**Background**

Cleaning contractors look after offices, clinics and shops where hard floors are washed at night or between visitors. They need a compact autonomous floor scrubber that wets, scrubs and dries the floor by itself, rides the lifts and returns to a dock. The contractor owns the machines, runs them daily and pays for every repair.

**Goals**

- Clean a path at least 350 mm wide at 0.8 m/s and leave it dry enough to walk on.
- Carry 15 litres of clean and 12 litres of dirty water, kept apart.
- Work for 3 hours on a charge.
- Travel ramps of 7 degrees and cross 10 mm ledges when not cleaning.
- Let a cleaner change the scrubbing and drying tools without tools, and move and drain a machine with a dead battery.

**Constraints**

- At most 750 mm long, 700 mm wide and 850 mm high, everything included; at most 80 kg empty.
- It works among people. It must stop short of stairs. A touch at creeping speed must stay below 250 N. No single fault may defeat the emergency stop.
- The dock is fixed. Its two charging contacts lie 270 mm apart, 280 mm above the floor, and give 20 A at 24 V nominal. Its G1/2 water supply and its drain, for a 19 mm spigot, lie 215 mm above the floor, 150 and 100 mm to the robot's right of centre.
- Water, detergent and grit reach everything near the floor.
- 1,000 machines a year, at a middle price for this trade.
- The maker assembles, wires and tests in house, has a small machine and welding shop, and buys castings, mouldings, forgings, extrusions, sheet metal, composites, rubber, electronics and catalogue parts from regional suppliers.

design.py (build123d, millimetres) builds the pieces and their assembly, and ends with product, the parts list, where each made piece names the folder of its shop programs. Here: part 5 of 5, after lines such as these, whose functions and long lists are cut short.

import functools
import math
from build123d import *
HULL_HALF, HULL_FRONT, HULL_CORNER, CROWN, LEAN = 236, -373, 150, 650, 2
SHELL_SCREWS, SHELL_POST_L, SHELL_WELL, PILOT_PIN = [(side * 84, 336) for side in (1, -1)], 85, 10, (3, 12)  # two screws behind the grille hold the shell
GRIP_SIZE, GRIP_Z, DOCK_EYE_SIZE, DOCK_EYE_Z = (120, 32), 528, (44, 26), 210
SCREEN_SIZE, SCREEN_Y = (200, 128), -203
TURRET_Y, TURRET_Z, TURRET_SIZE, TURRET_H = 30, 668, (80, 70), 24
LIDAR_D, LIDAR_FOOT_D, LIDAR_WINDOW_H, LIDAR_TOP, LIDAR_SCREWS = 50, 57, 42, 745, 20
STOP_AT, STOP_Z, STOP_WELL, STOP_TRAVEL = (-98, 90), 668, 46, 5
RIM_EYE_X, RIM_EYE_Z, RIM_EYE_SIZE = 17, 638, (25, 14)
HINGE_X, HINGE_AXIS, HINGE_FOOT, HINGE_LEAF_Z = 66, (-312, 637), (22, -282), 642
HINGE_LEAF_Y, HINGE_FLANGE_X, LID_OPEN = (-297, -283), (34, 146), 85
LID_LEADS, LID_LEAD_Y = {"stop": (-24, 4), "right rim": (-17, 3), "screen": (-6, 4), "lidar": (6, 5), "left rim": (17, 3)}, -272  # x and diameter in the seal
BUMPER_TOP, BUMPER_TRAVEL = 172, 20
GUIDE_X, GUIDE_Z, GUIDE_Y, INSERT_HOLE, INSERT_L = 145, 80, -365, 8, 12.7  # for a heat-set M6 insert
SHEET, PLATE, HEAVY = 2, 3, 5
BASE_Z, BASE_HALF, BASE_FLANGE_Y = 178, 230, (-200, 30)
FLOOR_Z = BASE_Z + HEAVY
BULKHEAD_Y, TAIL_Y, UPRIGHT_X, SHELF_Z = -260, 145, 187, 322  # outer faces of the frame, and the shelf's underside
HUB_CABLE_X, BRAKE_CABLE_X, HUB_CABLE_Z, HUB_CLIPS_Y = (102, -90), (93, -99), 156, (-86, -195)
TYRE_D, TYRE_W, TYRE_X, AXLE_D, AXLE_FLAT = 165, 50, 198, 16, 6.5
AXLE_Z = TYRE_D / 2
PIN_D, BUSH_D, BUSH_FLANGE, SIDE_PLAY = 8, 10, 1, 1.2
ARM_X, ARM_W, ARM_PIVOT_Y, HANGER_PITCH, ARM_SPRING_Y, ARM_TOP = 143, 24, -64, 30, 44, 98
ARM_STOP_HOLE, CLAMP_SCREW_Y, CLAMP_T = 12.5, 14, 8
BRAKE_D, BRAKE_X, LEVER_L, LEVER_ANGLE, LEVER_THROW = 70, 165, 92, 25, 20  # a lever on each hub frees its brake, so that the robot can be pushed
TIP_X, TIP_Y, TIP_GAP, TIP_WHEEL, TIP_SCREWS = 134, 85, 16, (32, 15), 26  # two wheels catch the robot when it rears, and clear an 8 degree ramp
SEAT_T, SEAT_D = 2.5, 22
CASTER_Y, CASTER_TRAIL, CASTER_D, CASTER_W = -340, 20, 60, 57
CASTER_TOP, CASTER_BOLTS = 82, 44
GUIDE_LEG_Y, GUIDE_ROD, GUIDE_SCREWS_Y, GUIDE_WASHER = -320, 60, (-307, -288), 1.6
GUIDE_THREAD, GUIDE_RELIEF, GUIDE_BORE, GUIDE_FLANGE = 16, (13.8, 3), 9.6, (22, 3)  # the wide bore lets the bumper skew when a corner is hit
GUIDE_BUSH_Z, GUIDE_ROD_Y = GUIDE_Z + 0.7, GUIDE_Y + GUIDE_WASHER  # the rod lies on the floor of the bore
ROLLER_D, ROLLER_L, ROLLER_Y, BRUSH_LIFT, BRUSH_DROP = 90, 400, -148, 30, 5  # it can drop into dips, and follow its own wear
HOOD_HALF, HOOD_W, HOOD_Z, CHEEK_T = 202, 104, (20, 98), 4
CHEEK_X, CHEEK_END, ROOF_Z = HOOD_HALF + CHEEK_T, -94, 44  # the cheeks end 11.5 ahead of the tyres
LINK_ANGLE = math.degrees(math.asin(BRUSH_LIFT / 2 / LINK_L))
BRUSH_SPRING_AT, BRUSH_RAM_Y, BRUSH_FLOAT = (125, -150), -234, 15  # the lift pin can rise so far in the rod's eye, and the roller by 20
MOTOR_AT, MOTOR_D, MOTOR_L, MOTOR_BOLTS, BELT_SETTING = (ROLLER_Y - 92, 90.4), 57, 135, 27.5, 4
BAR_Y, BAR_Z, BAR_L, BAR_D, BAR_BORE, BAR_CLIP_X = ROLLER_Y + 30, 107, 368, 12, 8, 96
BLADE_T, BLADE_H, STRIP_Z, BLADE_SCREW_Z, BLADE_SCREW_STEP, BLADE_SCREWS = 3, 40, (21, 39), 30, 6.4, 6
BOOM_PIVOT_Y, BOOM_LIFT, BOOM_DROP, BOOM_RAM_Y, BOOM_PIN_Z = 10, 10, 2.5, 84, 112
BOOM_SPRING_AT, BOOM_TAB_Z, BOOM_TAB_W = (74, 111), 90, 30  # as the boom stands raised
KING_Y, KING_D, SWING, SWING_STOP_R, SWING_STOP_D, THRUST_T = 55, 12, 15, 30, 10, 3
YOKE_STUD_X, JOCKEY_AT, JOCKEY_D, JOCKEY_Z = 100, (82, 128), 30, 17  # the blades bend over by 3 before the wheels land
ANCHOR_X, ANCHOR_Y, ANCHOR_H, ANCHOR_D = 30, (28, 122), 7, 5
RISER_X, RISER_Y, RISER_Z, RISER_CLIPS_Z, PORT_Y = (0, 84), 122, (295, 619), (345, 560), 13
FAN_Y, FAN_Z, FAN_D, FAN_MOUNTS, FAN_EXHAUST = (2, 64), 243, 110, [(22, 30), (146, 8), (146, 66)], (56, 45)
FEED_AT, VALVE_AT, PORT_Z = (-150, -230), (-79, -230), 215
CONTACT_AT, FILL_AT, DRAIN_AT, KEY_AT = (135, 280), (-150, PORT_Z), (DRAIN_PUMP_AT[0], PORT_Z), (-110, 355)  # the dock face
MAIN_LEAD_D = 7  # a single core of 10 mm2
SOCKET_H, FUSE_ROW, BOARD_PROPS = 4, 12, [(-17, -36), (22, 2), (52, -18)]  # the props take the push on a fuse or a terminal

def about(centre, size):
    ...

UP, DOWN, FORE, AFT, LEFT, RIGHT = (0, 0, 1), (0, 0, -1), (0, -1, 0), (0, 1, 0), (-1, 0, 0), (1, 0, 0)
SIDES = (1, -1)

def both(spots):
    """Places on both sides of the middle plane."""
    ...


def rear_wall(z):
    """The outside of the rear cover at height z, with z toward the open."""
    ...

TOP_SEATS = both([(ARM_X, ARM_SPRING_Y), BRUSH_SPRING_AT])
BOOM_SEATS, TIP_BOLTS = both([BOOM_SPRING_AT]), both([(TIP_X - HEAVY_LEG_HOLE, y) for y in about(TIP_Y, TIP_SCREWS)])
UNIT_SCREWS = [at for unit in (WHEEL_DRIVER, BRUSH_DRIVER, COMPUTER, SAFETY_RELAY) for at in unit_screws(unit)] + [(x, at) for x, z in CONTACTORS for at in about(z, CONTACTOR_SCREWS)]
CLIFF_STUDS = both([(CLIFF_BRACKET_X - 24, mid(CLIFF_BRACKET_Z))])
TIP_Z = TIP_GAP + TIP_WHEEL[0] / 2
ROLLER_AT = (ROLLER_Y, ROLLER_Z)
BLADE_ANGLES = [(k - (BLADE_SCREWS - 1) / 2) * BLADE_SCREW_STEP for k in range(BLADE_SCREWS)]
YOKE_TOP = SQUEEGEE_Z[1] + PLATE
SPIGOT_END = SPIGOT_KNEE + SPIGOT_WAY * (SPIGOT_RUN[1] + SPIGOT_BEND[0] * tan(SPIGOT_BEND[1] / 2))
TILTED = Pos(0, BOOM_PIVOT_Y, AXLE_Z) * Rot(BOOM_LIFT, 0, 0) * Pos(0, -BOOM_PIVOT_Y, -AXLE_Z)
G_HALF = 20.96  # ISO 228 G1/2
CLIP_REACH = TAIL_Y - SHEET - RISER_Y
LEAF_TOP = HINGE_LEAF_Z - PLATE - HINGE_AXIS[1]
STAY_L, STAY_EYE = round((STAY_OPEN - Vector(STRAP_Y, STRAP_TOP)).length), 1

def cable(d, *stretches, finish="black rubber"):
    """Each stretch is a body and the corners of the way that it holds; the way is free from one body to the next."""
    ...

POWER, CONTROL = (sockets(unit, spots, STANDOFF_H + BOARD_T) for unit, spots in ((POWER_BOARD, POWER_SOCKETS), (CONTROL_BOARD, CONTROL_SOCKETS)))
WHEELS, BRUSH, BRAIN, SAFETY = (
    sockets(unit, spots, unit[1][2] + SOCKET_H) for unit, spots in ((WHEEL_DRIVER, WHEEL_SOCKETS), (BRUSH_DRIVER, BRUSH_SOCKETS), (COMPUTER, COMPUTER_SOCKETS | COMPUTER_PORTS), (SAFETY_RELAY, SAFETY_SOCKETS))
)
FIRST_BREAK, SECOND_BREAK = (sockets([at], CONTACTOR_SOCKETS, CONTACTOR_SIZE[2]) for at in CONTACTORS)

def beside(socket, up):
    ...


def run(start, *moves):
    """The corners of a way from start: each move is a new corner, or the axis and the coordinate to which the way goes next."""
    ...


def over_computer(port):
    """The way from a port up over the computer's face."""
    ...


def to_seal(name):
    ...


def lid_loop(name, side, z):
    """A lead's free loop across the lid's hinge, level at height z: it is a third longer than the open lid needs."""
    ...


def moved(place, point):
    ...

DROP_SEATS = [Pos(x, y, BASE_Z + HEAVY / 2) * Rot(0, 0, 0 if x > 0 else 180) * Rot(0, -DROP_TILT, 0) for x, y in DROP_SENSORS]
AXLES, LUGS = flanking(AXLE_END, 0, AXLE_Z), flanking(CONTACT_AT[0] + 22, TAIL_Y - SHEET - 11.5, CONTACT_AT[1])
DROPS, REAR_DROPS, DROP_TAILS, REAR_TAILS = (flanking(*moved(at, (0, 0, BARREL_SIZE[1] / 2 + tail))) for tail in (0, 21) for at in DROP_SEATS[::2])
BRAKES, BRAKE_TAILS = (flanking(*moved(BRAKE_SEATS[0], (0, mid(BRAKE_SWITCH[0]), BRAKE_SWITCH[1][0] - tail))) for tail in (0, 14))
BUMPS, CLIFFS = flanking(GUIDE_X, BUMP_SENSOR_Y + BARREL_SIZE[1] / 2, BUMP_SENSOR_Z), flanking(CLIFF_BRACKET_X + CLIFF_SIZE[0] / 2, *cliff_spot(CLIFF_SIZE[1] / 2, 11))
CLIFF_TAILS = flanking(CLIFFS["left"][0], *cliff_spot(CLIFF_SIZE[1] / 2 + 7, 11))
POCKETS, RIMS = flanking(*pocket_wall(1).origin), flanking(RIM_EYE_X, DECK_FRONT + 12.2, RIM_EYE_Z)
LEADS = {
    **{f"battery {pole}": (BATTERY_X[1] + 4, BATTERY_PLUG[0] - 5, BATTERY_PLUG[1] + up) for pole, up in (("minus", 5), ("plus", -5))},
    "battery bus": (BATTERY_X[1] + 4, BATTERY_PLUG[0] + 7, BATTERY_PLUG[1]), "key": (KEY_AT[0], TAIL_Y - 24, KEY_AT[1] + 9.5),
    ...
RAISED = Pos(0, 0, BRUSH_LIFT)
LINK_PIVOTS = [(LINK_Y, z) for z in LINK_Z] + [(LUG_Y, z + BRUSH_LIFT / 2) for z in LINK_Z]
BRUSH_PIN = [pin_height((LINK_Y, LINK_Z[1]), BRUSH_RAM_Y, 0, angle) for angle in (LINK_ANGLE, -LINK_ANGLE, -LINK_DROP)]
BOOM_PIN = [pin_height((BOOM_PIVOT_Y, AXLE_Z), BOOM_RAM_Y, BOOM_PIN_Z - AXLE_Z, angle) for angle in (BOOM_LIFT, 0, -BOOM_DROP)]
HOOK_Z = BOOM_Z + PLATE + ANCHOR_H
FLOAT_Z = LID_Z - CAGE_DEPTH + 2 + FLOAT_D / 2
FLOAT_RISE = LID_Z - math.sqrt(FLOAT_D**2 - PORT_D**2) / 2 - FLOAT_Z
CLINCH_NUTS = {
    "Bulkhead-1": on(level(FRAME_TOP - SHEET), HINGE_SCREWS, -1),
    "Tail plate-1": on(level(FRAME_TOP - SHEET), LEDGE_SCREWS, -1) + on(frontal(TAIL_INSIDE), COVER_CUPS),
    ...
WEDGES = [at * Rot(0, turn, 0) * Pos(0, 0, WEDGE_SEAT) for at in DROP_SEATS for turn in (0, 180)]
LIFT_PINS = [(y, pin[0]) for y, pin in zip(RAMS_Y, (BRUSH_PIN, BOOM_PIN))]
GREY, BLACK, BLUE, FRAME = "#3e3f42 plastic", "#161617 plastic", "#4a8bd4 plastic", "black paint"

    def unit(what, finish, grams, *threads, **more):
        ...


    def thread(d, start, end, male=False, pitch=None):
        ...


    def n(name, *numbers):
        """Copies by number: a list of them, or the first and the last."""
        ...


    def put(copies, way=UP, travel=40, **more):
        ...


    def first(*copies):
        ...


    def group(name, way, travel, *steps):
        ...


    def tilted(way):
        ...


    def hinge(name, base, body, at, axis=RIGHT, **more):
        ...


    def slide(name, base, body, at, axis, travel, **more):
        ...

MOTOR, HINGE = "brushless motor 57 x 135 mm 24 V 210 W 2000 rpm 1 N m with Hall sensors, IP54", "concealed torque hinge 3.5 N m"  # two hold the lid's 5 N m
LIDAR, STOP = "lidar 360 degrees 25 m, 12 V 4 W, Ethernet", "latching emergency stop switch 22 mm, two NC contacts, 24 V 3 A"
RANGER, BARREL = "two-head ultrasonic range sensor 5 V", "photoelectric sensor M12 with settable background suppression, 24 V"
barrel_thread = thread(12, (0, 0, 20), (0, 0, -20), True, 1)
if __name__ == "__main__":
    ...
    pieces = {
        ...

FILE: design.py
        "Fill elbow": unit("push-in tank elbow with 8 mm barb", "white plastic", 10, material="PP"),
        "Fill coupling": unit("bulkhead solenoid inlet valve G1/2 24 V 6 W, normally closed, 3 L/min, with 0.3 mm mesh", "white plastic", 210, thread(G_HALF, (0, 0, 0), (0, 0, 56), True, 1.814)),
        "Backnut": unit("backnut G1/2", "stainless steel", 12, thread(G_HALF, (0, 0, 0), (0, 0, 6), False, 1.814)),
        **{name: unit(f"TPE hose {size}", "clear", grams, material="TPE") for name, size, grams in (("Feed hose", "6 x 9", 3), ("Pump hose", "6 x 9, short", 2), ("Fill hose", "8 x 12", 32), ("Drain hose", "19 x 25", 16), ("Outlet hose", "19 x 25, short", 9), ("Dump hose", "19 x 25, long", 125))},
        "Dump plug": unit("hose plug 19 mm", "black rubber", 12, material="rubber EPDM"),
        "Cable seal": unit("split cable entry seal for five leads, for a slot 56 x 18", "black rubber", 9, material="rubber EPDM"),
        "Seam seal": unit("self-adhesive sponge strip 5 x 3.2", "black foam", 2, material="foam"),
        "Shell post": unit(f"hexagon spacer M4 x {SHELL_POST_L}, 7 across flats, female at both ends", "zinc steel", 26, thread(4, (0, 0, 0), (0, 0, 12)), thread(4, (0, 0, SHELL_POST_L), (0, 0, SHELL_POST_L - 12))),
        "Grip": unit("recessed grip for a cut-out 120 x 32", BLACK, 35, material="ABS"),
        "Pipe grommet": unit("grommet for 25 mm pipe in a 29 mm hole", "black rubber", 4, material="rubber EPDM"),
        "Slot grommet": unit("oval cable grommet for a slot 48 x 20", "black rubber", 3, material="rubber EPDM"),
        "Edge strip": unit("clip-on edge strip for 2 mm sheet", "black rubber", 1.5, material="rubber EPDM"),
        "Cable clip": unit("stand-off clip for 7 mm cable, with M4 stud", BLACK, 2, thread(4, (0, 0, 0), (0, 0, HEAVY), True)),
        "Float ball": unit("hollow PP ball 40 mm", "white plastic", 10),
        "Air filter": unit("washable slip-on filter sock with 0.2 mm mesh", "grey plastic", 14, material="TPE"),
        "Pipe clip": unit("pipe clip 25 mm with M4 boss", "grey plastic", 7, thread(4, (0, CLIP_REACH, 0), (0, CLIP_REACH - 7, 0))),
        "Fan": unit("brushless bypass vacuum blower 24 V 200 W 12 kPa with built-in driver", "#55585c plastic", 1150),
        "Fan elbow": unit("rubber elbow for 25 mm pipe", "black rubber", 35, material="rubber EPDM"),
        "Silencer": unit("foam exhaust sleeve 28 x 42", "black foam", 2, material="foam"),
        "Fan mount": unit("rubber bobbin mount 15 x 15, M4 male and female", "black rubber", 8, thread(4, (0, 0, 0), (0, 0, -6), True), thread(4, (0, 0, 15), (0, 0, 8.5))),
        "Drain connector": unit("spin-weld tank outlet with 19 mm barb", "white plastic", 10, material="HDPE"),
        "Drain pump": unit("brushless drain pump 24 V 30 W, 12 L/min", BLACK, 380),
        "Drain valve": unit("bulkhead solenoid valve G1/2 24 V 6 W, normally closed", "white plastic", 210, thread(G_HALF, (0, 0, 0), (0, 0, 14), True, 1.814)),
        "Contact spacer": unit("nylon spacer 6.4 x 22 x 8", "white plastic", 3),
        "Contact washer": unit("conical spring washer DIN 6796 6, drawn tightened", "stainless steel", 1.5),
        "Cable lug": unit("crimp ring lug M6, 4 mm2", "copper", 4),
        "Key switch": unit("key switch 22 mm 24 V 6 A: off, on, sprung reset", "chrome", 45, thread(22, (0, 0, 0), (0, 0, -14), True, 1.5)),
        "Switch nut": unit("panel nut M22 x 1.5", BLACK, 3, thread(22, (0, 0, 0), (0, 0, 5), False, 1.5)),
        "Board prop": unit("self-adhesive nylon board support 10 x 10", "white plastic", 1, material="PA6"),
        "Wheel driver": unit("dual hub servo driver 24 V, 2 x 15 A, 30 A peak, two brake outputs, CAN", "black anodised aluminium", 430),
        "Brush driver": unit("brushless motor driver 24 V 15 A, 30 A peak", "black anodised aluminium", 180),
        "Safety relay": unit("two-channel safety relay 24 V 6 A with monitored reset and contactor feedback", "#e0b400 plastic", 190),
        "Contactor": unit("sealed DC contactor 80 A, coil 24 V 4 W, with mirror contact", BLACK, 180),
        "Computer": unit("fanless navigation computer 9 to 36 V 25 W with inertial unit, Wi-Fi and 4G", "aluminium", 620),
        "Bumper switch": unit(BARREL, "stainless steel", 18, barrel_thread),
        "Drop sensor": unit(BARREL + ", 200 mm", "stainless steel", 18, barrel_thread),
        "Cliff sensor": unit("time-of-flight switching sensor 24 V, 1 m", BLACK, 20),
        "Dock camera": unit("wide-angle time-of-flight camera 5 V 2 W USB, IP65", "#0c0c0d plastic", 30),
        "Sensor nut": unit("sensor nut M12 x 1", "stainless steel", 4, thread(12, (0, 0, 0), (0, 0, 4), False, 1)),
        "Pocket sensor": unit("time-of-flight obstacle sensor 5 V", "#0c0c0d plastic", 4),
        "Rim sensor": unit("miniature camera module 5 V USB", "chrome", 6),
        "Depth camera": unit("stereo depth camera 5 V 3 W USB", "#0e0e0f plastic", 75),
        "Range sensor": unit(RANGER, "#2a2b2d plastic", 40),
        "Range transducer": unit(RANGER, "aluminium", 3),
        "Loudspeaker": unit("loudspeaker 66 mm 4 ohm 5 W", BLACK, 85),
        "Screen": unit("touch screen 8 inch 5 V 4 W", "#101114 plastic", 290),
        "Lidar body": unit(LIDAR, "aluminium", 190, *(thread(3, (x, 0, 0), (x, 0, 8)) for x in about(0, 2 * LIDAR_SCREWS))),
        "Lidar window": unit(LIDAR, "#0c0c0d plastic", 20),
        "Stop switch": unit(STOP, BLACK, 35, thread(22, (0, 0, 0), (0, 0, -14), True, 1.5)),
        "Stop button": unit(STOP, "#c8202c plastic", 12),
        "Hinge foot": unit(HINGE, "blackened steel", 45),
        "Hinge leaf": unit(HINGE, "blackened steel", 35, *(thread(4, (0, y - HINGE_AXIS[0], LEAF_TOP), (0, y - HINGE_AXIS[0], LEAF_TOP - 4)) for y in HINGE_LEAF_Y)),
        "Lid stay": unit(f"polyester webbing 15 mm with two eyelets {STAY_L} apart", "black fabric", 6, material="webbing"),
        "Label": unit("blank self-adhesive vinyl label 190 x 69", "white plastic", 4, flexible=True),
    }

    bodies = {"chassis": ["Base plate-1"]}
    for k, name in enumerate(("left", "right"), 1):
        bodies[f"{name} arm"] = [f"Wheel arm-{k}", f"Hub stator-{k}", f"Brake switch-{k}", f"Axle clamp-{k}", f"Spring seat-{k + 4}", f"Arm screw-{k}", *n("Arm bush", 2 * k - 1, 2 * k), *n("Clamp screw", 2 * k - 1, 2 * k)]
        bodies[f"{name} wheel"] = [f"Hub rotor-{k}", f"Tyre-{k}"]
        bodies[f"{name} support"] = [f"Support wheel-{k}"]
        bodies[f"{name} brake lever"] = [f"Brake lever-{k}"]
        bodies[f"{name} tip wheel"] = [f"Tip wheel-{k}"]
    bodies |= {
        "caster fork": ["Caster fork-1"],
        "caster wheels": n("Caster wheel", 1, 2),
        "bumper": ["Bumper-1", *n("Bumper insert", 1, 2), *n("Guide washer", 1, 2), *n("Guide rod", 1, 2), *n("Pocket sensor", 1, 2)],
        "brush ram": ["Slotted rod-1"],
        "brush pin": ["Lift pin-1", *n("Pin collar", 1, 2)],
        "boom ram": ["Actuator rod-1", "Lift pin-2", *n("Pin collar", 3, 4)],
        "lower link": ["Link-1", *n("Link bush", [1, 2, 5, 6])],
        "upper link": ["Link-2", *n("Link bush", [3, 4, 7, 8])],
        "brush deck": [
            "Hood-1", "Drive cheek-1", "Idler cheek-1", "Retainer-1", "Bearing housing-1", "Lip seal-1", "Idler sleeve-1", "Idler washer-1", "Idler screw-1", "Idler nut-1", "Brush motor-1",
            "Belt-1", "Belt cover-1", "Water bar-1", "Bar plug-1", "Bar elbow-1", "Bearing inner ring-3", *n("Bearing outer ring", 1, 2), *n("Lug", 1, 2), *n("Retainer stud", 1, 2), *n("Retainer nut", 1, 2),
            *n("Housing screw", 1, 3), *n("Motor screw", 1, 4), *n("Belt cover screw", 1, 3), *n("Bar clip", 1, 2), *n("Bar nut", 1, 2), "Debris tray-1", "Ramp lip-1", "Splash skirt-1",
            *n("Spring seat", 7, 8), *n("Seat stud", 1, 2), *n("Seat nut", 1, 2), *n("Link pin", 3, 4), *n("Link clip", 5, 8),
        ],
        "roller": ["Spindle-1", "Drive pin-1", "Roller-1", "Idler hub-1", "Roller pulley-1", "Spindle set screw-1", "Bearing spacer-1", "Bearing outer ring-3", *n("Bearing inner ring", 1, 2)],
        "brush rotor": ["Brush rotor-1", "Motor pulley-1", "Motor set screw-1"],
        "boom": ["Boom-1", "King pin-1", "Swing stop-1", *n("Boom nut", 1, 2), *n("Link bush", 9, 10), *n("Spring anchor", 1, 2), *n("Spring seat", 11, 12), *n("Seat stud", 3, 4), *n("Seat nut", 3, 4)],
        "squeegee": [
            "Yoke-1", "Squeegee body-1", "Spigot-1", "Front blade-1", "Rear blade-1", "Front strip-1", "Rear strip-1", "Left guard-1", "Right guard-1", *n("Thrust bush", 1, 2), *n("Spring anchor", 3, 4),
            *n("Yoke stud", 1, 2), *n("Yoke nut", 1, 2), *n("Blade screw", 1, 2 * BLADE_SCREWS), *n("End plug", 1, 2), *n("Support fork", 1, 2), *n("Support nut", 1, 2), *n("Guard screw", 1, 4),
        ],
        "float": ["Float ball-1"],
        "stop button": ["Stop button-1"],
        "lid": [
            "Deck-1", "Deck panel-1", "Screen-1", "Lidar body-1", "Lidar window-1", "Turret base-1", "Turret cap-1", "Stop switch-1", "Switch nut-2", *n("Hinge leaf", 1, 2),
            *n("Deck screw", 1, 4), *n("Rim sensor", 1, 2), *n("Lidar screw", 1, 2), *n("Turret post", 1, 2), *n("Post screw", 1, 2), *n("Cap screw", 1, 2), *n("Stay screw", 1, 2),
            *n("Hinge strap", 1, 2), *n("Boss screw", 1, 2),
        ],
    }

    UNIT_STUDS = len(UNIT_SCREWS + CLIFF_STUDS)
    # Clinch parts by the sheet that they are pressed into, each with the side that it comes from
    clinched = {host: [] for host in CLINCH_NUTS}
    for k, (host, at) in enumerate(((host, at) for host, places in CLINCH_NUTS.items() for at in places), 1):
        clinched[host].append((f"Clinch nut-{k}", tuple(Plane(at).z_dir)))
    for host, way, copies in (
        ("Bulkhead-1", AFT, n("Unit stud", 1, UNIT_STUDS + len(SHELL_SCREWS)) + n("Standoff", 1, 8) + n("Shell pin", 1, 4)), ("Tank strap-1", DOWN, n("Stay stud", 1, 2)), ("Hood-1", DOWN, n("Seat stud", 1, 2)), ("Boom-1", DOWN, n("Seat stud", 3, 4)),
        ("Idler cheek-1", RIGHT, n("Retainer stud", 1, 2)), ("Squeegee body-1", tilted(DOWN), n("Yoke stud", 1, 2)),
    ):
        clinched[host] = clinched.get(host, []) + [(copy, way) for copy in copies]

    pairs = {
        "weld": [("Hood-1", other) for other in ("Drive cheek-1", "Idler cheek-1", "Lug-1", "Lug-2")] + [("Spigot-1", "Squeegee body-1")]  # TIG
        + [("Feed connector-1", "Clean tank-1"), *((copy, "Recovery tank-1") for copy in n("Drain connector", 1, 2))],  # by friction
        "press": [
            *((copy, host) for host, parts in clinched.items() for copy, _ in parts),  # the frame's go in before its powder coat
            *((insert, "Bumper-1") for insert in n("Bumper insert", 1, 2)),  # set with heat; the knurls that melt into the boss are not drawn
            *((f"Arm bush-{k}", f"Wheel arm-{(k + 1) // 2}") for k in range(1, 5)),
            *((bush, bodies[body][0]) for body in ("lower link", "upper link", "boom") for bush in bodies[body] if bush.startswith("Link bush")),
            *((f"{a}-{k}", b.format(k)) for k in (1, 2) for a, b in (("Bearing inner ring", "Spindle-1"), ("Pipe grommet", "Tank lid-1"), ("Slot grommet", "Base plate-1"))),
            *zip(n("Tank grommet", 1, 4), ("Clean tank-1", "Recovery tank-1", "Clean tank-1", "Clean tank-1")), *zip(("Level sender-1", "Level sender-2", "Fill elbow-1", "Overflow pipe-1"), n("Tank grommet", 1, 4)),
            ("Drive pin-1", "Spindle-1"), ("Lip seal-1", "Bearing housing-1"), ("Bearing outer ring-3", "Idler hub-1"),
            ("Bar plug-1", "Water bar-1"), ("Dump hose-1", "Drain connector-2"), ("Dump plug-1", "Dump hose-1"), ("Air filter-1", "Float cage-1"), ("Cable seal-1", "Shoulder-1"),
            ("Strainer-1", "Clean tank-1"), ("Filler plug-1", "Strainer-1"), ("Silencer-1", "Fan-1"), ("Fan elbow-1", "Fan-1"), ("Fan elbow-1", "Riser-2"),
            ("Feed hose-1", "Feed connector-1"), ("Feed hose-1", "Feed pump-1"), ("Pump hose-1", "Feed pump-1"), ("Pump hose-1", "Feed valve-1"), ("Fill hose-1", "Fill elbow-1"), ("Fill hose-1", "Fill coupling-1"),
            ("Drain hose-1", "Drain connector-1"), ("Drain hose-1", "Drain pump-1"), ("Outlet hose-1", "Drain pump-1"), ("Outlet hose-1", "Drain valve-1"),
        ],
        "glue": [  # solvent cement between mouldings and on pipes; acrylic tape under panels, sensors, pads and gasket; elastic sealant at the end plugs and on the tank lid
            ("Lower bezel-1", "Front shell-1"), ("Seam seal-1", "Shoulder-1"), ("Label-1", "Front shell-1"), ("Loudspeaker-1", "Front shell-1"), ("Upper bezel-1", "Shoulder-1"),
            ("Inlay-1", "Left panel-1"), ("Inlay-2", "Right panel-1"), ("Deck panel-1", "Deck-1"), ("Screen-1", "Deck-1"), ("Float cage-1", "Tank lid-1"), ("Lid gasket-1", "Tank lid-1"),
            ("Bar elbow-1", "Water bar-1"), ("Strap pad-1", "Tank strap-1"), ("Grip-1", "Rear cover-1"), ("Dock camera-1", "Rear cover-1"),
            *((copy, host) for name, host in (("Cliff pane", "Lower bezel-1"), ("Door magnet", "Brush door-1"), ("Grille magnet", "Grille-1")) for copy in n(name, 1, 2)),
            *((copy, "Bulkhead-1") for copy in n("Board prop", 1, len(BOARD_PROPS))),
            *((f"{a}-{k}", b.format(k)) for k in (1, 2) for a, b in (("Rim sensor", "Deck-1"), ("Pocket sensor", "Bumper-1"), ("Duct", "Tank lid-1"), ("Keeper pad", "Keeper-{}"), ("End plug", "Squeegee body-1"), ("Lid rest", "Shoulder-1"), ("Riser collar", "Riser-{}"))),
        ],
        "clamp": [(f"{a}-{k}", f"{b}-{(k + 1) // 2}") for a, b in (("Pipe clip", "Riser"), ("Pin collar", "Lift pin")) for k in range(1, 5)] + [(strip, "Bulkhead-1") for strip in n("Edge strip", 1, 2)]
        + [*((copy, "Dump hose-1") for copy in n("Pipe clip", 5, 6)), ("Ramp lip-1", "Debris tray-1"), ("Splash skirt-1", "Hood-1"), *((copy, "Water bar-1") for copy in n("Bar clip", 1, 2))],
        "magnet": [(copy, "Base plate-1") for copy in n("Door magnet", 1, 2)] + list(zip(n("Grille magnet", 1, 2), n("Shell screw", 1, 2))),
        "rests": [("Basket-1", "Recovery tank-1")],
    }

    ARM_SWING = round(math.degrees(2 * math.asin((ARM_STOP_HOLE - PIN_D) / 2 / HANGER_PITCH)), 2)
    RAMS = {"brush lift": ["Actuator case-1", "Slotted rod-1"], "squeegee lift": ["Actuator case-2", "Actuator rod-1"]}
    (BRUSH_DOWN, BRUSH_STROKE), (BOOM_DOWN, BOOM_STROKE) = ([round(pin[0] - z, 2) for z in pin[1:]] for pin in (BRUSH_PIN, BOOM_PIN))
    joints = []
    for k, (side, name) in enumerate(zip(SIDES, ("left", "right")), 1):
        joints += [
            hinge(f"{name} suspension", "chassis", f"{name} arm", (side * ARM_X, ARM_PIVOT_Y, AXLE_Z), range=[0, ARM_SWING]),
            hinge(f"{name} wheel", f"{name} arm", f"{name} wheel", (side * TYRE_X, 0, AXLE_Z)),
            hinge(f"{name} brake release", f"{name} arm", f"{name} brake lever", (side * (BRAKE_X + 2), 0, AXLE_Z), range=[0, LEVER_THROW], holds_by=[f"Hub stator-{k}", f"Brake lever-{k}"]),
            hinge(f"{name} tip wheel", "chassis", f"{name} tip wheel", (side * (TIP_X + 8), TIP_Y, TIP_Z)),
        ]
    joints += [
        hinge("caster swivel", "chassis", "caster fork", (0, CASTER_Y, CASTER_TOP - 10), UP),
        hinge("caster wheel", "caster fork", "caster wheels", (0, CASTER_Y + CASTER_TRAIL, CASTER_D / 2)),  # the twin wheels turn each by itself
        slide("bumper", "chassis", "bumper", (GUIDE_X, GUIDE_LEG_Y, GUIDE_Z), AFT, [0, BUMPER_TRAVEL]),  # it can also skew by 2 degrees
        slide("brush lift", "chassis", "brush ram", (0, BRUSH_RAM_Y, FLOOR_Z), DOWN, [0, BRUSH_STROKE], after={"brush float": 0}),
        slide("brush float", "brush ram", "brush pin", (0, *LIFT_PINS[0]), UP, [0, BRUSH_FLOAT], after={"brush lift": BRUSH_STROKE}, holds_by="load"),
        hinge("upper link", "chassis", "upper link", (0, *LINK_PIVOTS[1])),
        hinge("lower link", "chassis", "lower link", (0, *LINK_PIVOTS[0])),
        hinge("deck pivot", "upper link", "brush deck", (0, *LINK_PIVOTS[3])),
        hinge("brush roller", "brush deck", "roller", moved(RAISED, (CHEEK_X, *ROLLER_AT))),
        hinge("brush rotor", "brush deck", "brush rotor", moved(RAISED, (HOOD_HALF, *MOTOR_AT))),
        slide("squeegee lift", "chassis", "boom ram", (0, BOOM_RAM_Y, FLOOR_Z), DOWN, [0, BOOM_STROKE]),
        hinge("boom", "chassis", "boom", (0, BOOM_PIVOT_Y, AXLE_Z), range=[-BOOM_LIFT - BOOM_DROP - 0.2, 0]),
        hinge("squeegee swing", "boom", "squeegee", moved(TILTED, (0, KING_Y, YOKE_TOP)), tilted(UP), range=[-SWING, SWING]),
        *(hinge(f"{name} support", "squeegee", f"{name} support", moved(TILTED, (*at, JOCKEY_Z))) for name, at in zip(("left", "right"), both([JOCKEY_AT]))),
        slide("float", "chassis", "float", (RISER_X[1], PORT_Y, FLOAT_Z), UP, [0, round(FLOAT_RISE, 2)], holds_by="load"),
        hinge("lid", "chassis", "lid", (HINGE_X, *HINGE_AXIS), range=[0, LID_OPEN], holds_by=["Hinge foot-1", "Hinge leaf-1"]),
        slide("stop button", "lid", "stop button", (*STOP_AT, STOP_Z), DOWN, [0, STOP_TRAVEL], holds_by=["Stop switch-1", "Stop button-1"]),  # it latches down, and a twist frees it
    ]

    def stop(joint, at, *between):
        return {"joint": joint, "at": at, "between": list(between)}

    stops = [
        *(stop(f"{name} suspension", at, f"Wheel arm-{k}", f"Arm pin-{2 * k}") for k, name in enumerate(("left", "right"), 1) for at in (0, ARM_SWING)),
        *(stop("squeegee swing", way * SWING, "Yoke-1", "Swing stop-1") for way in SIDES),
        stop("bumper", 0, "Guide rod-1", "Guide bush-1"), stop("bumper", BUMPER_TRAVEL, "Guide washer-1", "Guide bush-1"),
        *(stop("brush float", at, "Lift pin-1", "Slotted rod-1") for at in (0, BRUSH_FLOAT)),
        stop("float", 0, "Float ball-1", "Float cage-1"), stop("float", round(FLOAT_RISE, 2), "Float ball-1", "Tank lid-1"),
        stop("lid", 0, "Deck-1", "Lid rest-1"),
    ]

    springs = []
    for k, (side, name) in enumerate(zip(SIDES, ("left", "right")), 1):
        wheel_at, brush_at = TOP_SEATS[2 * k - 2], TOP_SEATS[2 * k - 1]
        springs += [
            {"copy": f"Wheel spring-{k}", "from": [f"{name} arm", [*wheel_at, ARM_TOP + SEAT_T]], "to": ["chassis", [*wheel_at, BASE_Z - SEAT_T]]},
            {"copy": f"Brush spring-{k}", "from": ["brush deck", [*brush_at, HOOD_Z[1] + BRUSH_LIFT + SEAT_T]], "to": ["chassis", [*brush_at, BASE_Z - SEAT_T]]},
            {"copy": f"Boom spring-{k}", "from": ["boom", [*BOOM_SEATS[k - 1], BOOM_TAB_Z + SEAT_T]], "to": ["chassis", [*BOOM_SEATS[k - 1], BASE_Z - SEAT_T]]},
            {"copy": f"Bumper spring-{k}", "from": ["bumper", [side * GUIDE_X, GUIDE_ROD_Y, GUIDE_Z]], "to": ["chassis", [side * GUIDE_X, GUIDE_LEG_Y - GUIDE_FLANGE[1], GUIDE_Z]]},
            {"copy": f"Centring spring-{k}", "from": ["boom", moved(TILTED, (side * ANCHOR_X, ANCHOR_Y[0] + ANCHOR_D / 2, HOOK_Z))], "to": ["squeegee", moved(TILTED, (side * ANCHOR_X, ANCHOR_Y[1] - ANCHOR_D / 2, HOOK_Z))]},
        ]

    # Rails. The battery, 25.6 V 50 Ah with its own 60 A fuse, feeds the power board. The dock finds a 10k resistor between the contacts, and charges with 20 A through an ideal diode:
    #   the contacts are dead off the dock, and a flat or switched-off robot charges too.
    #   Logic, 25.6 V, 5 A fuse, through the key switch: safety relay, control board (5 V 1 A and 3.3 V from its own regulators) and computer (12 V 1 A for the lidar, 5 V 3 A on USB).
    #   Motors, 25.6 V 36 A, 68 A peak, through two 80 A contactors in series: wheel driver 30 A fuse, fan 15 A, brush driver 20 A, control board's outputs 7.5 A.
    #   Each battery pole and the contactors' loop is a single core of 10 mm2, good for 75 A, with a ring lug on an 85 A M5 terminal of the power board.
    # Stop: each channel runs through one contact of the button and of each brake switch to its own input on the safety relay, so the robot can't be started while a brake is released.
    #   The relay feeds both coils, and closes again only on the key's reset and with both mirror contacts shut. The control board reads it and the rail.
    #   It switches the precharge, 10 ohm from the relay's output, on for a start only, and the coils' return once the rail is up. Both are off at every stop and in a reset, and the rail is then dead.
    # Wheel driver: both hub motors, 6.5 A rated and 19 A for 2 s, each with its encoder and its brake in one cable; the brakes close when the rail drops.
    # Brush driver: brush motor and Hall sensors, 11 A rated, limited to 18 A, so that a jam blows no fuse. At a friction of 0.35 the roller asks 2.1 of its 2.88 N m.
    # Control board: both actuators on H-bridges, 2 A; both pumps and the fill, feed and drain valves on low-side switches; speed and tacho of fan and brush; bumper switches, cliff, drop,
    #   pocket and range sensors on inputs; CAN to wheel driver, battery and computer; the level senders on analogue inputs, which shut the fill valve at 15 litres and stop the fan at 12.
    # Computer: lidar on Ethernet; screen and cameras on USB; loudspeaker.
    #   A bumper switch trips at 2 mm and halts the wheel driver by interrupt within 20 ms: from 0.2 m/s the robot stands after 16 of the bumper's 20 mm.
    # Each lead ends in a keyed plug or a lug, and is tied to the frame or the lid every 100 mm; plugs, lugs, ties and hose clips are not drawn
    # The leads of range sensor and loudspeaker hang free, and let the front shell come 150 forward to be unplugged.
    cables = [
        cable(31, ("squeegee", moved(TILTED, SPIGOT_END)), (None, (0, RISER_Y, 192)), ("chassis", (0, RISER_Y, RISER_Z[0] + 2))),  # suction hose: a ribbed stretch hose, 145 at rest and 290 drawn out, of which drop and swing use 180; cuffs over spigot and riser
        cable(8, ("chassis", (*VALVE_AT, BASE_Z - 1), (*VALVE_AT, BAR_Z + BRUSH_LIFT)), (None, (-BAR_L / 2 - 6, VALVE_AT[1], BAR_Z + BRUSH_LIFT)), ("brush deck", moved(RAISED, (-BAR_L / 2 - 6, BAR_Y - 22, BAR_Z))), finish="clear"),  # solution hose: pushed onto both barbs
        cable(MAIN_LEAD_D, ("chassis", *run(POWER["battery minus"], "y-317 x166", (213, -248, 295), "y-65", LEADS["battery minus"]))),  # battery minus
        cable(MAIN_LEAD_D, ("chassis", *run(POWER["battery plus"], "y-317 x167", (213, -248, 285), "y-65", LEADS["battery plus"])), finish="red plastic"),  # battery plus
        cable(MAIN_LEAD_D, ("chassis", *run(POWER["to contactors"], "y-335 z300", (98, -331, 380), "z482", FIRST_BREAK["main"])), finish="red plastic"),  # to the contactors
        cable(MAIN_LEAD_D, ("chassis", *run(FIRST_BREAK["link"], "y-325.5 x149", SECOND_BREAK["link"])), finish="red plastic"),  # between the contactors
        cable(MAIN_LEAD_D, ("chassis", *run(POWER["from contactors"], "y-326 z285", (108, -319, 325), "z365", (149, -325.5, 420), "z482", SECOND_BREAK["main"])), finish="red plastic"),  # from the contactors
        cable(3, ("chassis", *run(beside(SAFETY["coils"], -2), "y-319 z523 x98", FIRST_BREAK["coil"]))),  # first coil and mirror contact
        cable(3, ("chassis", *run(beside(SAFETY["coils"], 2), "y-303 z530", (112, -305, 530), (130, -312, 523), "x149", SECOND_BREAK["coil"]))),  # second coil and mirror contact
        cable(4, ("chassis", *run(POWER["safety"], "y-328 z322 x-120", (-145, -305, 345), "z454", SAFETY["supply"]))),  # safety relay
        cable(7, ("chassis", *run(POWER["wheels"], "y-322 z358", WHEELS["supply"]))),  # wheel driver
        cable(7, ("left arm", AXLES["left"]), (None, (HUB_CABLE_X[0], 0, AXLE_Z)), ("chassis", *run((HUB_CABLE_X[0], 0, HUB_CABLE_Z), "y-294 z196", (130, -330, 244), "z358", WHEELS["left"]))),  # left hub motor
        cable(7, ("right arm", AXLES["right"]), (None, (HUB_CABLE_X[1], 0, AXLE_Z)), ("chassis", *run((HUB_CABLE_X[1], 0, HUB_CABLE_Z), "y-294 z196", (-70, -342, 236), "x45 z358", WHEELS["right"]))),  # right hub motor
        cable(3, ("left arm", BRAKES["left"], BRAKE_TAILS["left"], (128, *BRAKE_TAILS["left"][1:])), (None, (BRAKE_CABLE_X[0], *BRAKE_TAILS["left"][1:])), ("chassis", *run((BRAKE_CABLE_X[0], BRAKE_TAILS["left"][1], HUB_CABLE_Z), "y-290 z196", (75, -329, 207), "x-98", (-98, -338, 250), "z400", (-105, -326, 430), "z454", SAFETY["left brake"]))),  # left brake switch
        cable(3, ("right arm", BRAKES["right"], BRAKE_TAILS["right"], (-128, *BRAKE_TAILS["right"][1:])), (None, (BRAKE_CABLE_X[1], *BRAKE_TAILS["right"][1:])), ("chassis", *run((BRAKE_CABLE_X[1], BRAKE_TAILS["right"][1], HUB_CABLE_Z), "y-294 z196", (-106, -337, 236), "z400", (-125, -322, 430), "z454", SAFETY["right brake"]))),  # right brake switch

        cable(6, ("chassis", *run(BRUSH["motor"], "y-336 z200 x96", (121, -293, 193), "z103")), (None, (121, -338, 103), (LEADS["brush motor"][0], -338, 112)), ("brush deck", LEADS["brush motor"])),  # brush motor: tied at the middle of the lift, with a free loop of 120 for a reach of 70
        cable(5, ("chassis", *to_seal("lidar")), *lid_loop("lidar", 1, 634), ("lid", (142, -170, 634), (20, -50, 650), (0, TURRET_Y, 650), LEADS["lidar"])),  # lidar
        cable(4, ("chassis", *to_seal("screen")), *lid_loop("screen", -1, 630), ("lid", (-142, SCREEN_Y, 630), (LEADS["screen"][0], SCREEN_Y, 630), LEADS["screen"])),  # screen
        *(
            cable(3, ("chassis", *to_seal(f"{name} rim")), (None, (side * RIM_EYE_X, LID_LEAD_Y, RIM_EYE_Z), (side * 38, -291, RIM_EYE_Z), (side * RIM_EYE_X, -309, RIM_EYE_Z)), ("lid", RIMS[name]))
            for side, name in zip(SIDES, ("left", "right"))
        ),  # rim cameras, each with a free bow
        cable(4, ("chassis", *over_computer("camera")[:-1], (*LEADS["camera"][:2], 552), LEADS["camera"])),  # depth camera
        cable(3, ("chassis", *over_computer("dock"), *run((BRAIN["dock"][0], -272, 573), "x140", (178, -272, 535), "z350", (208, -268, 320), "y104 z210 x38 y182", LEADS["dock"]))),  # dock camera
        cable(5, ("chassis", *run(POWER["brush"], "y-320 x-20 z366 x-75", BRUSH["supply"]))),  # brush driver
        cable(5, ("chassis", *run(POWER["control"], "y-310 x-45", CONTROL["supply"]))),  # control board
        cable(5, ("chassis", *run(POWER["fan"], "y-292 z345 x160", (194, -268, 320), "y14 z243", LEADS["fan"]))),  # fan
        cable(4, ("chassis", *run(beside(POWER["charge"], 3.6), "y-299 z326 x165", (200, -268, 320), "y60", (172, 100, 280), "y131.5", LUGS["left"]))),  # charge plus
        cable(4, ("chassis", *run(beside(POWER["charge"], -3.6), "y-315 z315 x65 y-265 x-195 y-210 x-225 y55", (-215, 86, 303), (-172, 104, 280), "y131.5", LUGS["right"]))),  # charge minus
        cable(4, ("chassis", *run(POWER["computer"], "y-335 x-55 z330", (-55, -313, 400), "z479", BRAIN["supply"]))),  # computer
        cable(4, ("chassis", *run(POWER["key"], "y-315 z280 x-40 y-285 x-195 y-245", (-217, -212, 280), "y-120", (-217, -50, 385), "y60", (-165, 121, 385), "x-110", LEADS["key"]))),  # key switch
        cable(4, ("chassis", *run(SAFETY["stop"], "y-304 z535", (-110, LID_LEAD_Y, 572), (LID_LEADS["stop"][0], LID_LEAD_Y, 572), "z615")), *lid_loop("stop", -1, 636), ("lid", (-142, -200, 636), (STOP_AT[0], -130, 640), LEADS["stop"])),  # stop button
        cable(4, ("chassis", *run(CONTROL["brush ram"], "y-295 x195 y-234 z290", LEADS["brush ram"]))),  # brush lift
        cable(4, ("chassis", *run(CONTROL["boom ram"], "y-295 x-195 y-40 z290 x-225 y84", LEADS["boom ram"]))),  # squeegee lift
        cable(3, ("chassis", *run(CONTROL["feed pump"], "y-295 x-175 y-265 z270 x-205 y-230 x-180 z235 y-205 x-120 y-230", LEADS["feed pump"]))),  # feed pump
        cable(3.5, ("chassis", *run(CONTROL["drain pump"], "y-300 x-175 y-272 x-205 y-245 z190 y45 z240", LEADS["drain pump"]))),  # drain pump
        cable(3, ("chassis", *run(CONTROL["drain valve"], "y-295 x-175 y-270 z250 x-200 y-210 x-225 z275 y95 x-100 y128", LEADS["drain valve"]))),  # drain valve
        cable(3, ("chassis", *run(CONTROL["fill valve"], "y-288 x-190", (-202, -268, 241), (-211, -240, 241), (-213, -190, 270), "y92 x-150 y128", LEADS["fill valve"]))),  # fill valve
        cable(3, ("chassis", *run(CONTROL["fan"], "y-295 x-175 y-265 x-205 y-200 z195 y-25 x-180 z243 y14", LEADS["fan signal"]))),  # fan speed
        cable(3, ("chassis", *run(CONTROL["left bumper"], "y-295 z190 y-272 x109 y-295 z146", (109, -277, 122), "x145", BUMPS["left"]))),  # left bumper switch
        cable(3, ("chassis", *run(CONTROL["right bumper"], "y-295 z146", (-110, -277, 122), "x-145", BUMPS["right"]))),  # right bumper switch
        cable(3, ("chassis", *run(CONTROL["left pocket"], "y-325 z190 x113 y-295 z152 y-334")), (None, *run((POCKETS["left"][0], -334, 152), "z121.5")), ("bumper", POCKETS["left"])),  # left pocket sensor
        cable(3, ("chassis", *run(CONTROL["right pocket"], "y-320 z190 x-150 y-295 x-120 z152 y-334")), (None, *run((POCKETS["right"][0], -334, 152), "z121.5")), ("bumper", POCKETS["right"])),  # right pocket sensor
        cable(3, ("chassis", *run(CONTROL["feed valve"], "y-310 z265 y-285 x-200 y-225 x-175 y-190 x-79 y-230", LEADS["feed valve"]))),  # feed valve
        cable(3, ("chassis", *run(CONTROL["left drop"], "y-305 z251 x135", (DROP_TAILS["left"][0], -305, DROP_TAILS["left"][2]), DROP_TAILS["left"], DROPS["left"]))),  # left drop sensor
        cable(3, ("chassis", *run(CONTROL["right drop"], "y-305", (DROP_TAILS["right"][0], -305, DROP_TAILS["right"][2]), DROP_TAILS["right"], DROPS["right"]))),  # right drop sensor
        cable(3, ("chassis", *run(CONTROL["left rear"], "y-309 x150", (180, -305, 255), (203, -268, 255), (220, -215, 255), "z320 y96 z222", REAR_TAILS["left"], REAR_DROPS["left"]))),  # left rear drop sensor
        cable(3, ("chassis", *run(CONTROL["right rear"], "y-283 x-178", (-190, -266, 242), (-190, -250, 242), (-190, -225, 226), (-218, -195, 226), "y96", REAR_TAILS["right"], REAR_DROPS["right"]))),  # right rear drop sensor
        cable(3, ("chassis", *run(CONTROL["left cliff"], "y-318 z318", (-60, -322, 340), (-45, -304, 380), "z425 x70", CLIFF_TAILS["left"], CLIFFS["left"]))),  # left cliff sensor
        cable(3, ("chassis", *run(CONTROL["right cliff"], "y-315 z340", (-112, -315, 410), (-70, -304, 435), CLIFF_TAILS["right"], CLIFFS["right"]))),  # right cliff sensor
        cable(3, ("chassis", *run(CONTROL["brush"], "y-310 x-135 z414 x-100", BRUSH["signal"]))),  # brush speed
        cable(3, ("chassis", *run(CONTROL["range"], "y-300 z400 x-130 z439.5 x-20", LEADS["range"]))),  # range sensor
        cable(3, ("chassis", *run(CONTROL["computer"], "y-309 z335 x-35 z479", BRAIN["bus"]))),  # CAN to the computer
        cable(3, ("chassis", *run(CONTROL["wheels"], "y-310 x35 z442 x95", WHEELS["bus"]))),  # CAN to the wheel driver
        cable(3, ("chassis", *run(CONTROL["battery"], "y-305 x90 z340 y-272 z315 x205 y-53 z290", LEADS["battery bus"]))),  # CAN to the battery
        cable(3, ("chassis", *run(CONTROL["clean level"], "y-295 z355 y-265 x-184 z540 y-200 z606.5", LEADS["clean level"]))),  # clean level
        cable(3, ("chassis", *run(CONTROL["dirty level"], "y-300 x-184 y-260 z275 x-210 y-30 z535 x-184 z600.5", LEADS["dirty level"]))),  # dirty level
        cable(3, ("chassis", *run(BRAIN["speaker"], "y-315 z415 x-45 z364 x-10", LEADS["speaker"]))),  # loudspeaker
    ]

    T_UP, T_DOWN, T_FORE, T_AFT = (tilted(way) for way in (UP, DOWN, FORE, AFT))
    REAR_OUT = rear_wall(GRIP_Z).z_dir
    OUT = dict(zip((1, 2), (RIGHT, LEFT)))
    IN = dict(zip((1, 2), (LEFT, RIGHT)))

    def bushed(name, way, travel, piece, bushes, *more):
        return group(name, way, travel, first(piece), put(bushes[::2], RIGHT, 15), put(bushes[1::2], LEFT, 15), *more)

    def clinch(host):
        ways = dict.fromkeys(tuple(round(v, 4) + 0.0 for v in way) for _, way in clinched[host])
        return [put([copy for copy, side in clinched[host] if Vector(side).dot(Vector(way)) > 0.9], way, 20) for way in ways]

    def lift_pin(k):
        return [put(n("Pin collar", 2 * k - 1, 2 * k), AFT if k == 1 else FORE, 130), put(f"Lift pin-{k}", LEFT, 120)]

    def pinned(*numbers):
        return [put(n("Link pin", numbers), LEFT, 120), put(n("Link clip", 2 * numbers[0] - 1, 2 * numbers[-1]), DOWN, 12)]

    steps = [
        first("Base plate-1"),
        # under the base plate
        put(n("Slot grommet", 1, 2), DOWN, 10), put(n("Cable clip", 1, 4), DOWN, 10),
        group(
            "caster", DOWN, 110, first("Cradle-1"), put(["Caster plate-1", "Caster fork-1", *n("Caster wheel", 1, 2)], DOWN), put(n("Caster screw", 1, 4), UP, 20),
            *({"put": n("Caster nut", 2 * k - 1, 2 * k), "path": [[0, 0, -10], [40 * OUT[k][0], 0, 0]]} for k in (1, 2)),
        ),
        put(n("Cradle screw", 1, 6), DOWN, 15),
        *(put(f"Drop sensor-{k}", Plane(at).z_dir) for k, at in enumerate(DROP_SEATS, 1)),
        *(put(name, Plane(at).z_dir, 25) for k, at in enumerate(WEDGES, 1) for name in (f"Sensor wedge-{k}", f"Sensor nut-{k + 2}")),
        put(n("Hanger", 1, 6), DOWN), put(n("Hanger screw", 1, 12), DOWN, 15),
        put(n("Spring seat", [1, 2, 3, 4, 9, 10]), DOWN), put(n("Seat screw", 1, 6), DOWN),
        *(put(parts, UP, 80) for parts in RAMS.values()), put(n("Actuator screw", 1, 4), DOWN, 20),
        bushed("upper link", FORE, 200, "Link-2", n("Link bush", [3, 4, 7, 8])), bushed("lower link", FORE, 200, "Link-1", n("Link bush", [1, 2, 5, 6])), pinned(1, 2),
        lift_pin(1),
        *(group(f"guide {k}", DOWN, 40, first(f"Guide bracket-{k}"), put(f"Guide bush-{k}", FORE, 30), put(f"Bumper switch-{k}", FORE, 45), put(f"Sensor nut-{k}", FORE, 25)) for k in (1, 2)),
        put(n("Bracket screw", 1, 4), UP, 20),
        put(n("Bumper spring", 1, 2), FORE),
        group("bumper", FORE, 200, first("Bumper-1"), put(n("Bumper insert", 1, 2), AFT, 15), put(n("Guide washer", 1, 2), AFT, 15), *(put(f"Pocket sensor-{k}", FORE, 30) for k in (1, 2))),
        put(n("Guide rod", 1, 2), AFT, 75),
        # squeegee
        put(n("Boom spring", 1, 2), DOWN, 100),
        group(
            "squeegee", DOWN, 150,
            first("Squeegee body-1"), put("Spigot-1", T_UP), clinch("Squeegee body-1"), put(n("End plug", 1, 2), T_DOWN),
            put("Front blade-1", T_FORE), put("Rear blade-1", T_AFT), put("Front strip-1", T_FORE), put("Rear strip-1", T_AFT),
            *(put(f"Blade screw-{k + 1 + BLADE_SCREWS * (way > 0)}", tilted(Vector(0, way, 0).rotate(Axis.Z, angle)), 15) for way in (-1, 1) for k, angle in enumerate(BLADE_ANGLES)),
            put("Yoke-1", T_FORE, 60), put(n("Yoke nut", 1, 2), T_UP, 15),
            *(put([f"Support fork-{k}", f"Support wheel-{k}"], T_DOWN) for k in (1, 2)), put(n("Support nut", 1, 2), T_UP, 20),
            put(["Left guard-1", "Right guard-1"], T_UP), put(n("Guard screw", 1, 4), T_UP, 15),
            put("Thrust bush-1", T_UP, 10), put("Thrust bush-2", T_DOWN, 10), put("King pin-1", T_DOWN),
            bushed("boom", T_UP, 25, "Boom-1", n("Link bush", 9, 10), clinch("Boom-1"), put(n("Spring seat", 11, 12)), put(n("Seat nut", 3, 4))), put("Swing stop-1", T_DOWN, 30), put(n("Boom nut", 1, 2), T_UP, 20),
            put(n("Spring anchor", 1, 4), T_UP, 10), {"put": n("Centring spring", 1, 2), "path": [[8, 0, 0], [round(25 * v, 3) for v in T_UP]]},
        ),
        pinned(5), lift_pin(2),
        *(group(f"tip leg {k}", DOWN, 170, first(f"Tip leg-{k}"), put(f"Tip wheel-{k}", OUT[k]), put(f"Tip axle-{k}", OUT[k]), put(f"Tip nut-{k}", IN[k], 15)) for k in (1, 2)),
        put(n("Tip screw", 1, 4), DOWN, 15),
        # brush deck
        put(n("Brush spring", 1, 2), DOWN, 60),
        group(
            "brush deck", DOWN, 140,
            first("Hood-1"), put("Drive cheek-1", RIGHT), put("Idler cheek-1", LEFT), put(n("Lug", 1, 2)), clinch("Hood-1"), clinch("Idler cheek-1"),
            group(
                "spindle", RIGHT, 90, first("Bearing housing-1"), put(["Bearing outer ring-2", "Bearing inner ring-2"], LEFT, 25), put("Lip seal-1", LEFT, 15), put("Bearing spacer-1", RIGHT, 25),
                put("Spindle-1", LEFT, 60), put(["Bearing outer ring-1", "Bearing inner ring-1"], RIGHT, 30),  # the press bears on the spacer and on the inner ring
            ),
            put(n("Housing screw", 1, 3), RIGHT, 15), put("Drive pin-1", DOWN),
            {"put": ["Brush motor-1", "Brush rotor-1"], "path": [[-3, 0, 0], [0, -20, 0], [-24, 0, 0], [0, -60, 0]]}, put(n("Motor screw", 1, 4), RIGHT, 15),
            put(["Roller pulley-1", "Motor pulley-1"], RIGHT, 25), put(["Spindle set screw-1", "Motor set screw-1"], DOWN, 30),
            {"put": ["Belt-1"], "in_place": "wound"},  # laid round the small pulley, it slides onto the flangeless large one; the motor's slots then tension it
            put("Belt cover-1", RIGHT), put(n("Belt cover screw", 1, 3), RIGHT, 15),
            group("water bar", UP, 40, first("Water bar-1"), *(put(f"Bar clip-{k}", OUT[k], 100) for k in (1, 2)), put("Bar plug-1", RIGHT, 15), put("Bar elbow-1", LEFT, 15)),
            put(n("Bar nut", 1, 2), DOWN, 15), put("Splash skirt-1", DOWN, 15),
            group("tray", LEFT, 430, first("Debris tray-1"), put("Ramp lip-1", UP, 15)),
            put("Roller-1", LEFT, 420),
            group(
                "retainer", LEFT, 50, first("Idler hub-1"), put(["Bearing outer ring-3", "Bearing inner ring-3"], LEFT, 25), put("Idler sleeve-1", LEFT, 30),
                put("Idler washer-1", RIGHT, 15), put("Idler screw-1", RIGHT), put("Retainer-1", LEFT, 20), put("Idler nut-1", LEFT, 15),
            ),
            put(n("Retainer nut", 1, 2), LEFT, 15),
            put(n("Spring seat", 7, 8)), put(n("Seat nut", 1, 2)),
        ),
        pinned(3, 4),
        # drive wheels
        put(n("Wheel spring", 1, 2), DOWN, 90),
        *(
            group(f"arm {k}", DOWN, 90, first(f"Wheel arm-{k}"), put(f"Arm bush-{2 * k - 1}", RIGHT, 15), put(f"Arm bush-{2 * k}", LEFT, 15), put(f"Spring seat-{k + 4}"), put(f"Arm screw-{k}"))
            for k in (1, 2)
        ),
        *(put(n("Arm pin", 2 * k - 1, 2 * k), OUT[k]) for k in (1, 2)), put(n("Arm clip", 1, 8), DOWN, 12),
        *(put([f"Hub stator-{k}", f"Hub rotor-{k}", f"Tyre-{k}", f"Brake lever-{k}", f"Brake switch-{k}"], DOWN, 170) for k in (1, 2)), put(n("Axle clamp", 1, 2), DOWN), put(n("Clamp screw", 1, 4), DOWN, 25),
        # on the base plate
        put(n("Battery rail", 1, 2)), put(n("Foot screw", 1, 4)),
        put("Feed valve-1"), put("Pump hose-1", LEFT, 20), put("Feed pump-1", LEFT, 20), put("Drain pump-1"), put(n("Pump screw", 1, 6)),
        put(["Feed hose-1", "Drain hose-1"]), put("Outlet hose-1", AFT, 20),
        put(n("Fan mount", 1, 3)), put("Fan-1", UP, 50), put(n("Fan screw", 1, 3), UP, 15), put("Fan elbow-1", AFT, 20), put("Silencer-1", DOWN, 14),
        group(
            "frame", UP, 220, first("Shelf-1"), clinch("Shelf-1"), put(n("Tie rod", 1, 2)), put(n("Tie nut", 1, 2), UP, 320), put(n("Tie nut", 3, 4), DOWN, 15),
            *(group(f"side {k}", OUT[k], 40, first(name), clinch(name)) + [put(n("Shelf screw", 3 * k - 2, 3 * k), OUT[k], 15)] for k, name in enumerate(("Left upright-1", "Right upright-1"), 1)),
        ),
        put(n("Foot screw", 5, 10), UP, 15),
        group("bulkhead", UP, 440, first("Bulkhead-1"), clinch("Bulkhead-1"), put("Edge strip-1", RIGHT, 10), put("Edge strip-2", LEFT, 10)), put(n("Foot screw", 11, 14), UP, 15), put(n("Frame screw", 1, 4), FORE, 15),
        # electronics
        put(n("Board prop", 1, len(BOARD_PROPS)), FORE), put(["Power board-1", "Control board-1", "Wheel driver-1", "Brush driver-1", "Computer-1", "Safety relay-1", *n("Contactor", 1, 2)], FORE),
        put([*n("Board screw", 1, 8), *n("Unit nut", 1, len(UNIT_SCREWS))], FORE, 15),
        group("cliff sensors", FORE, 90, first("Cliff bracket-1"), *([put(f"Cliff sensor-{k}", OUT[k], 15), put(n("Cliff screw", 2 * k - 1, 2 * k), OUT[k], 20)] for k in (1, 2))),
        put(n("Unit nut", len(UNIT_SCREWS) + 1, UNIT_STUDS), FORE, 90),
        put(n("Shell post", 1, 2), FORE, 15),
        # tail, tanks and battery
        put(n("Riser collar", 1, 2), UP, 10),
        group(
            "tail", AFT, 80, first("Tail plate-1"), clinch("Tail plate-1"), put(n("Pipe clip", 1, 4), FORE), put(n("Clip screw", 1, 4), AFT, 15),
            put(["Key switch-1", *n("Insulator", 1, 2)], AFT), put(["Fill coupling-1", "Drain valve-1"], FORE, 60), put(["Switch nut-1", *n("Contact spacer", 1, 2)], FORE), put(n("Backnut", 1, 2), AFT, 60),
            put(n("Cable lug", 1, 2), FORE), put(n("Contact washer", 1, 2), FORE), put(n("Contact", 1, 2), AFT), put(n("Contact screw", 1, 2), FORE, 70),
        ),
        put(n("Foot screw", 15, 18), UP, 15), put(n("Frame screw", 5, 8), AFT, 15), put(n("Riser", 1, 2), UP, 330),  # through clips and collars, which are then cemented
        group(
            "clean tank", UP, 470, first("Clean tank-1"), put(["Feed connector-1", "Tank grommet-4"], DOWN), put("Overflow pipe-1", DOWN, 280), put("Tank grommet-1"), put("Tank grommet-3", LEFT),
            put("Level sender-1", UP, 250), put("Strainer-1", UP, 90), put("Filler plug-1"),
        ),
        group("strap", UP, 110, first("Tank strap-1"), clinch("Tank strap-1"), put("Strap pad-1", DOWN)), *(put(n("Strap screw", 2 * k - 1, 2 * k), OUT[k], 15) for k in (1, 2)),
        put("Fill elbow-1", LEFT), {"put": ["Fill hose-1"], "in_place": "threaded"},
        group("recovery tank", UP, 350, first("Recovery tank-1"), put(n("Drain connector", 1, 2), DOWN), put("Tank grommet-2"), put("Level sender-2", UP, 250), put("Basket-1", UP, 70)),
        put(n("Stop nut", 1, 2)),
        put("Battery-1", RIGHT, 400),
        *(group(f"keeper {k}", OUT[k], 30, first(f"Keeper-{k}"), put(f"Keeper pad-{k}", IN[k])) + [put(n("Keeper screw", 2 * k - 1, 2 * k), OUT[k], 15)] for k in (1, 2)),
        # covers
        group("rear cover", AFT, 120, first("Rear cover-1"), put("Grip-1", REAR_OUT), put("Dock camera-1", -REAR_OUT), put("Pipe clip-5", AFT, 60), put("Clip screw-5", FORE, 15), put("Pipe clip-6", REAR_OUT), put("Clip screw-6", -REAR_OUT, 15)),
        put(n("Cover screw", 1, 4), AFT, 60), {"put": ["Dump hose-1"], "in_place": "threaded"}, put("Dump plug-1", Vector(UP).rotate(Axis.X, LEAN), 13),
        group("shoulder", UP, 160, first("Shoulder-1"), group("upper bezel", AFT, 60, first("Upper bezel-1"), put("Depth camera-1", AFT), put(n("Sensor screw", 3, 4), AFT, 15)), put([*n("Lid rest", 1, 2), "Cable seal-1"]), put("Seam seal-1", DOWN, 10)),
        put(n("Ledge screw", 1, 2)),
        group(
            "tank lid", UP, 90, first("Tank lid-1"), put(n("Pipe grommet", 1, 2), DOWN), put(n("Duct", 1, 2)), put("Lid gasket-1", DOWN), put("Float ball-1", DOWN), put("Float cage-1", DOWN, 70), put("Air filter-1", DOWN, 70),
        ),
        put(n("Lid nut", 1, 2)),
        *(group(f"panel {k}", OUT[k], 70, first(f"{name} panel-1"), put(f"Inlay-{k}", OUT[k])) + [put(n("Panel screw", 4 * k - 3, 4 * k), OUT[k], 60)] for k, name in enumerate(("Left", "Right"), 1)),
        group("door", LEFT, 30, first("Brush door-1"), put(n("Door magnet", 1, 2), RIGHT, 15)),
        *(put([f"Hinge foot-{k}", f"Hinge leaf-{k}"]) for k in (1, 2)), put(n("Hinge screw", 1, 4)),
        put(n("Lid stay", 1, 2)), put(n("Stay nut", 1, 2), UP, 12),
        group(
            "lid", UP, 90, first("Deck-1"), put(n("Rim sensor", 1, 2), FORE), put("Screen-1"), put(["Lidar body-1", "Lidar window-1"]), put(n("Lidar screw", 1, 2), DOWN),
            put("Turret base-1", UP, 90), put(n("Turret post", 1, 2)), put(n("Post screw", 1, 2), DOWN), put("Turret cap-1"), put(n("Cap screw", 1, 2)),
            put(["Stop switch-1", "Stop button-1"], UP, 60), put("Switch nut-2", DOWN, 50), put(n("Hinge strap", 1, 2), DOWN), put(n("Boss screw", 1, 2), DOWN, 20),
        ),
        put(n("Deck screw", 1, 4)), put("Deck panel-1", UP, 100),
        put(n("Stay screw", 1, 2), DOWN, 14),  # driven with the lid open
        # every lead is plugged in from the front, and the shell then shuts the bay
        {"group": "front shell", "steps": [
            first("Front shell-1"),
            *group("lower bezel", FORE, 60, first("Lower bezel-1"), put(n("Cliff pane", 1, 2), FORE), put(["Range sensor-1", *n("Range transducer", 1, 2)], AFT), put(n("Sensor screw", 1, 2), AFT, 15)),
            put("Label-1", FORE), put("Loudspeaker-1", AFT),
        ]},
        {"put": ["@front shell"], "path": [[0, -10, 0], [0, -6, -1.5], [0, -150, 0]]}, put(n("Shell screw", 1, 2), FORE, 25),
        group("grille", FORE, 30, first("Grille-1"), put(n("Grille magnet", 1, 2), AFT, 10)),
    ]

    product = {
        "name": "Compact autonomous floor scrubber",
        "yearly": 1000,
        "pieces": pieces,
        "bodies": bodies,
        "joins": [[a, b, kind] for kind, listed in pairs.items() for a, b in listed],
        "joints": joints,
        "stops": stops,
        "loops": [
            {"between": ["lower link", "brush deck"], "at": [0, *LINK_PIVOTS[2]], "axis": list(RIGHT)},
            {"between": ["upper link", "brush pin"], "type": "slot", "at": [0, BRUSH_RAM_Y, BRUSH_PIN[0]], "axis": list(RIGHT), "along": list(Vector(AFT).rotate(Axis.X, LINK_ANGLE))},
        ],
        "followers": [{"joint": "boom", "between": ["Boom-1", "Lift pin-2"], "toward": -1}],
        "couples": [{"follows": "brush rotor", "drive": "brush roller", "between": ["Motor pulley-1", "Roller pulley-1"], "belt": "Belt-1"}],
        "springs": springs,
        "slings": [[stay, "chassis", "lid"] for stay in n("Lid stay", 1, 2)],
        "drives": [
            *({"joint": f"{name} wheel", "by": [f"Hub stator-{k}", f"Hub rotor-{k}"], "rated": 5.5, "peak": 16, "speed": 560, "brake": True} for k, name in enumerate(("left", "right"), 1)),  # the driver holds them to 0.8 m/s
            {"joint": "brush roller", "by": ["Brush motor-1", "Brush rotor-1"], "rated": 2.88, "peak": 4.7, "speed": 4000},
            *({"joint": name, "by": parts, "rated": 400, "peak": 500, "speed": 8} for name, parts in RAMS.items()),
        ],
        "tools": [{"on": "Shelf-1", "at": [0, -88, 450], "payload_kg": 27}],  # both tanks full
        "rolls": {"along": list(FORE), "wheels": [["left wheel", "Tyre-1"], ["right wheel", "Tyre-2"], ["caster wheel", "Caster wheel-1"]]},
        "cables": cables,
        "order": [s for step in steps for s in (step if isinstance(step, list) else [step])],
        "carries": [{"on": ["Shelf-1"], "newtons": 270}],  # both tanks full
        "show": [
            {"move": {"brush lift": BRUSH_DOWN, "brush float": 0, "squeegee lift": BOOM_DOWN}, "seconds": 1.2},
            {"move": {"roll": 350, "brush roller": 1440, "squeegee swing": 9}, "seconds": 1.5, "steady": True},
            {"move": {"roll": 700, "brush roller": 2880, "squeegee swing": 0}, "seconds": 1.5, "steady": True},
            {"move": {"brush lift": 0, "brush float": 0, "squeegee lift": 0}, "seconds": 1},
            {"move": {"lid": 60}, "seconds": 1.3},
        ],
        "spec": {
            "grams": 65000, "volts": 25.6, "watts": 400, "run_hours": 3,
            "flows": [
                {"of": "water", "bar": 0.03, "in": [FILL_AT[0], TAIL_Y + 50, FILL_AT[1]], "out": [*VALVE_AT, FLOOR_Z - 12], "bore": 3},
                {"of": "air", "bar": 0.12, "in": [0, RISER_Y, RISER_Z[0] + 3], "out": [*FAN_EXHAUST, BASE_Z - 12], "open": {"float": 0}, "shut": {"float": round(FLOAT_RISE, 2)}, "bore": 20},
            ],
        },
    }
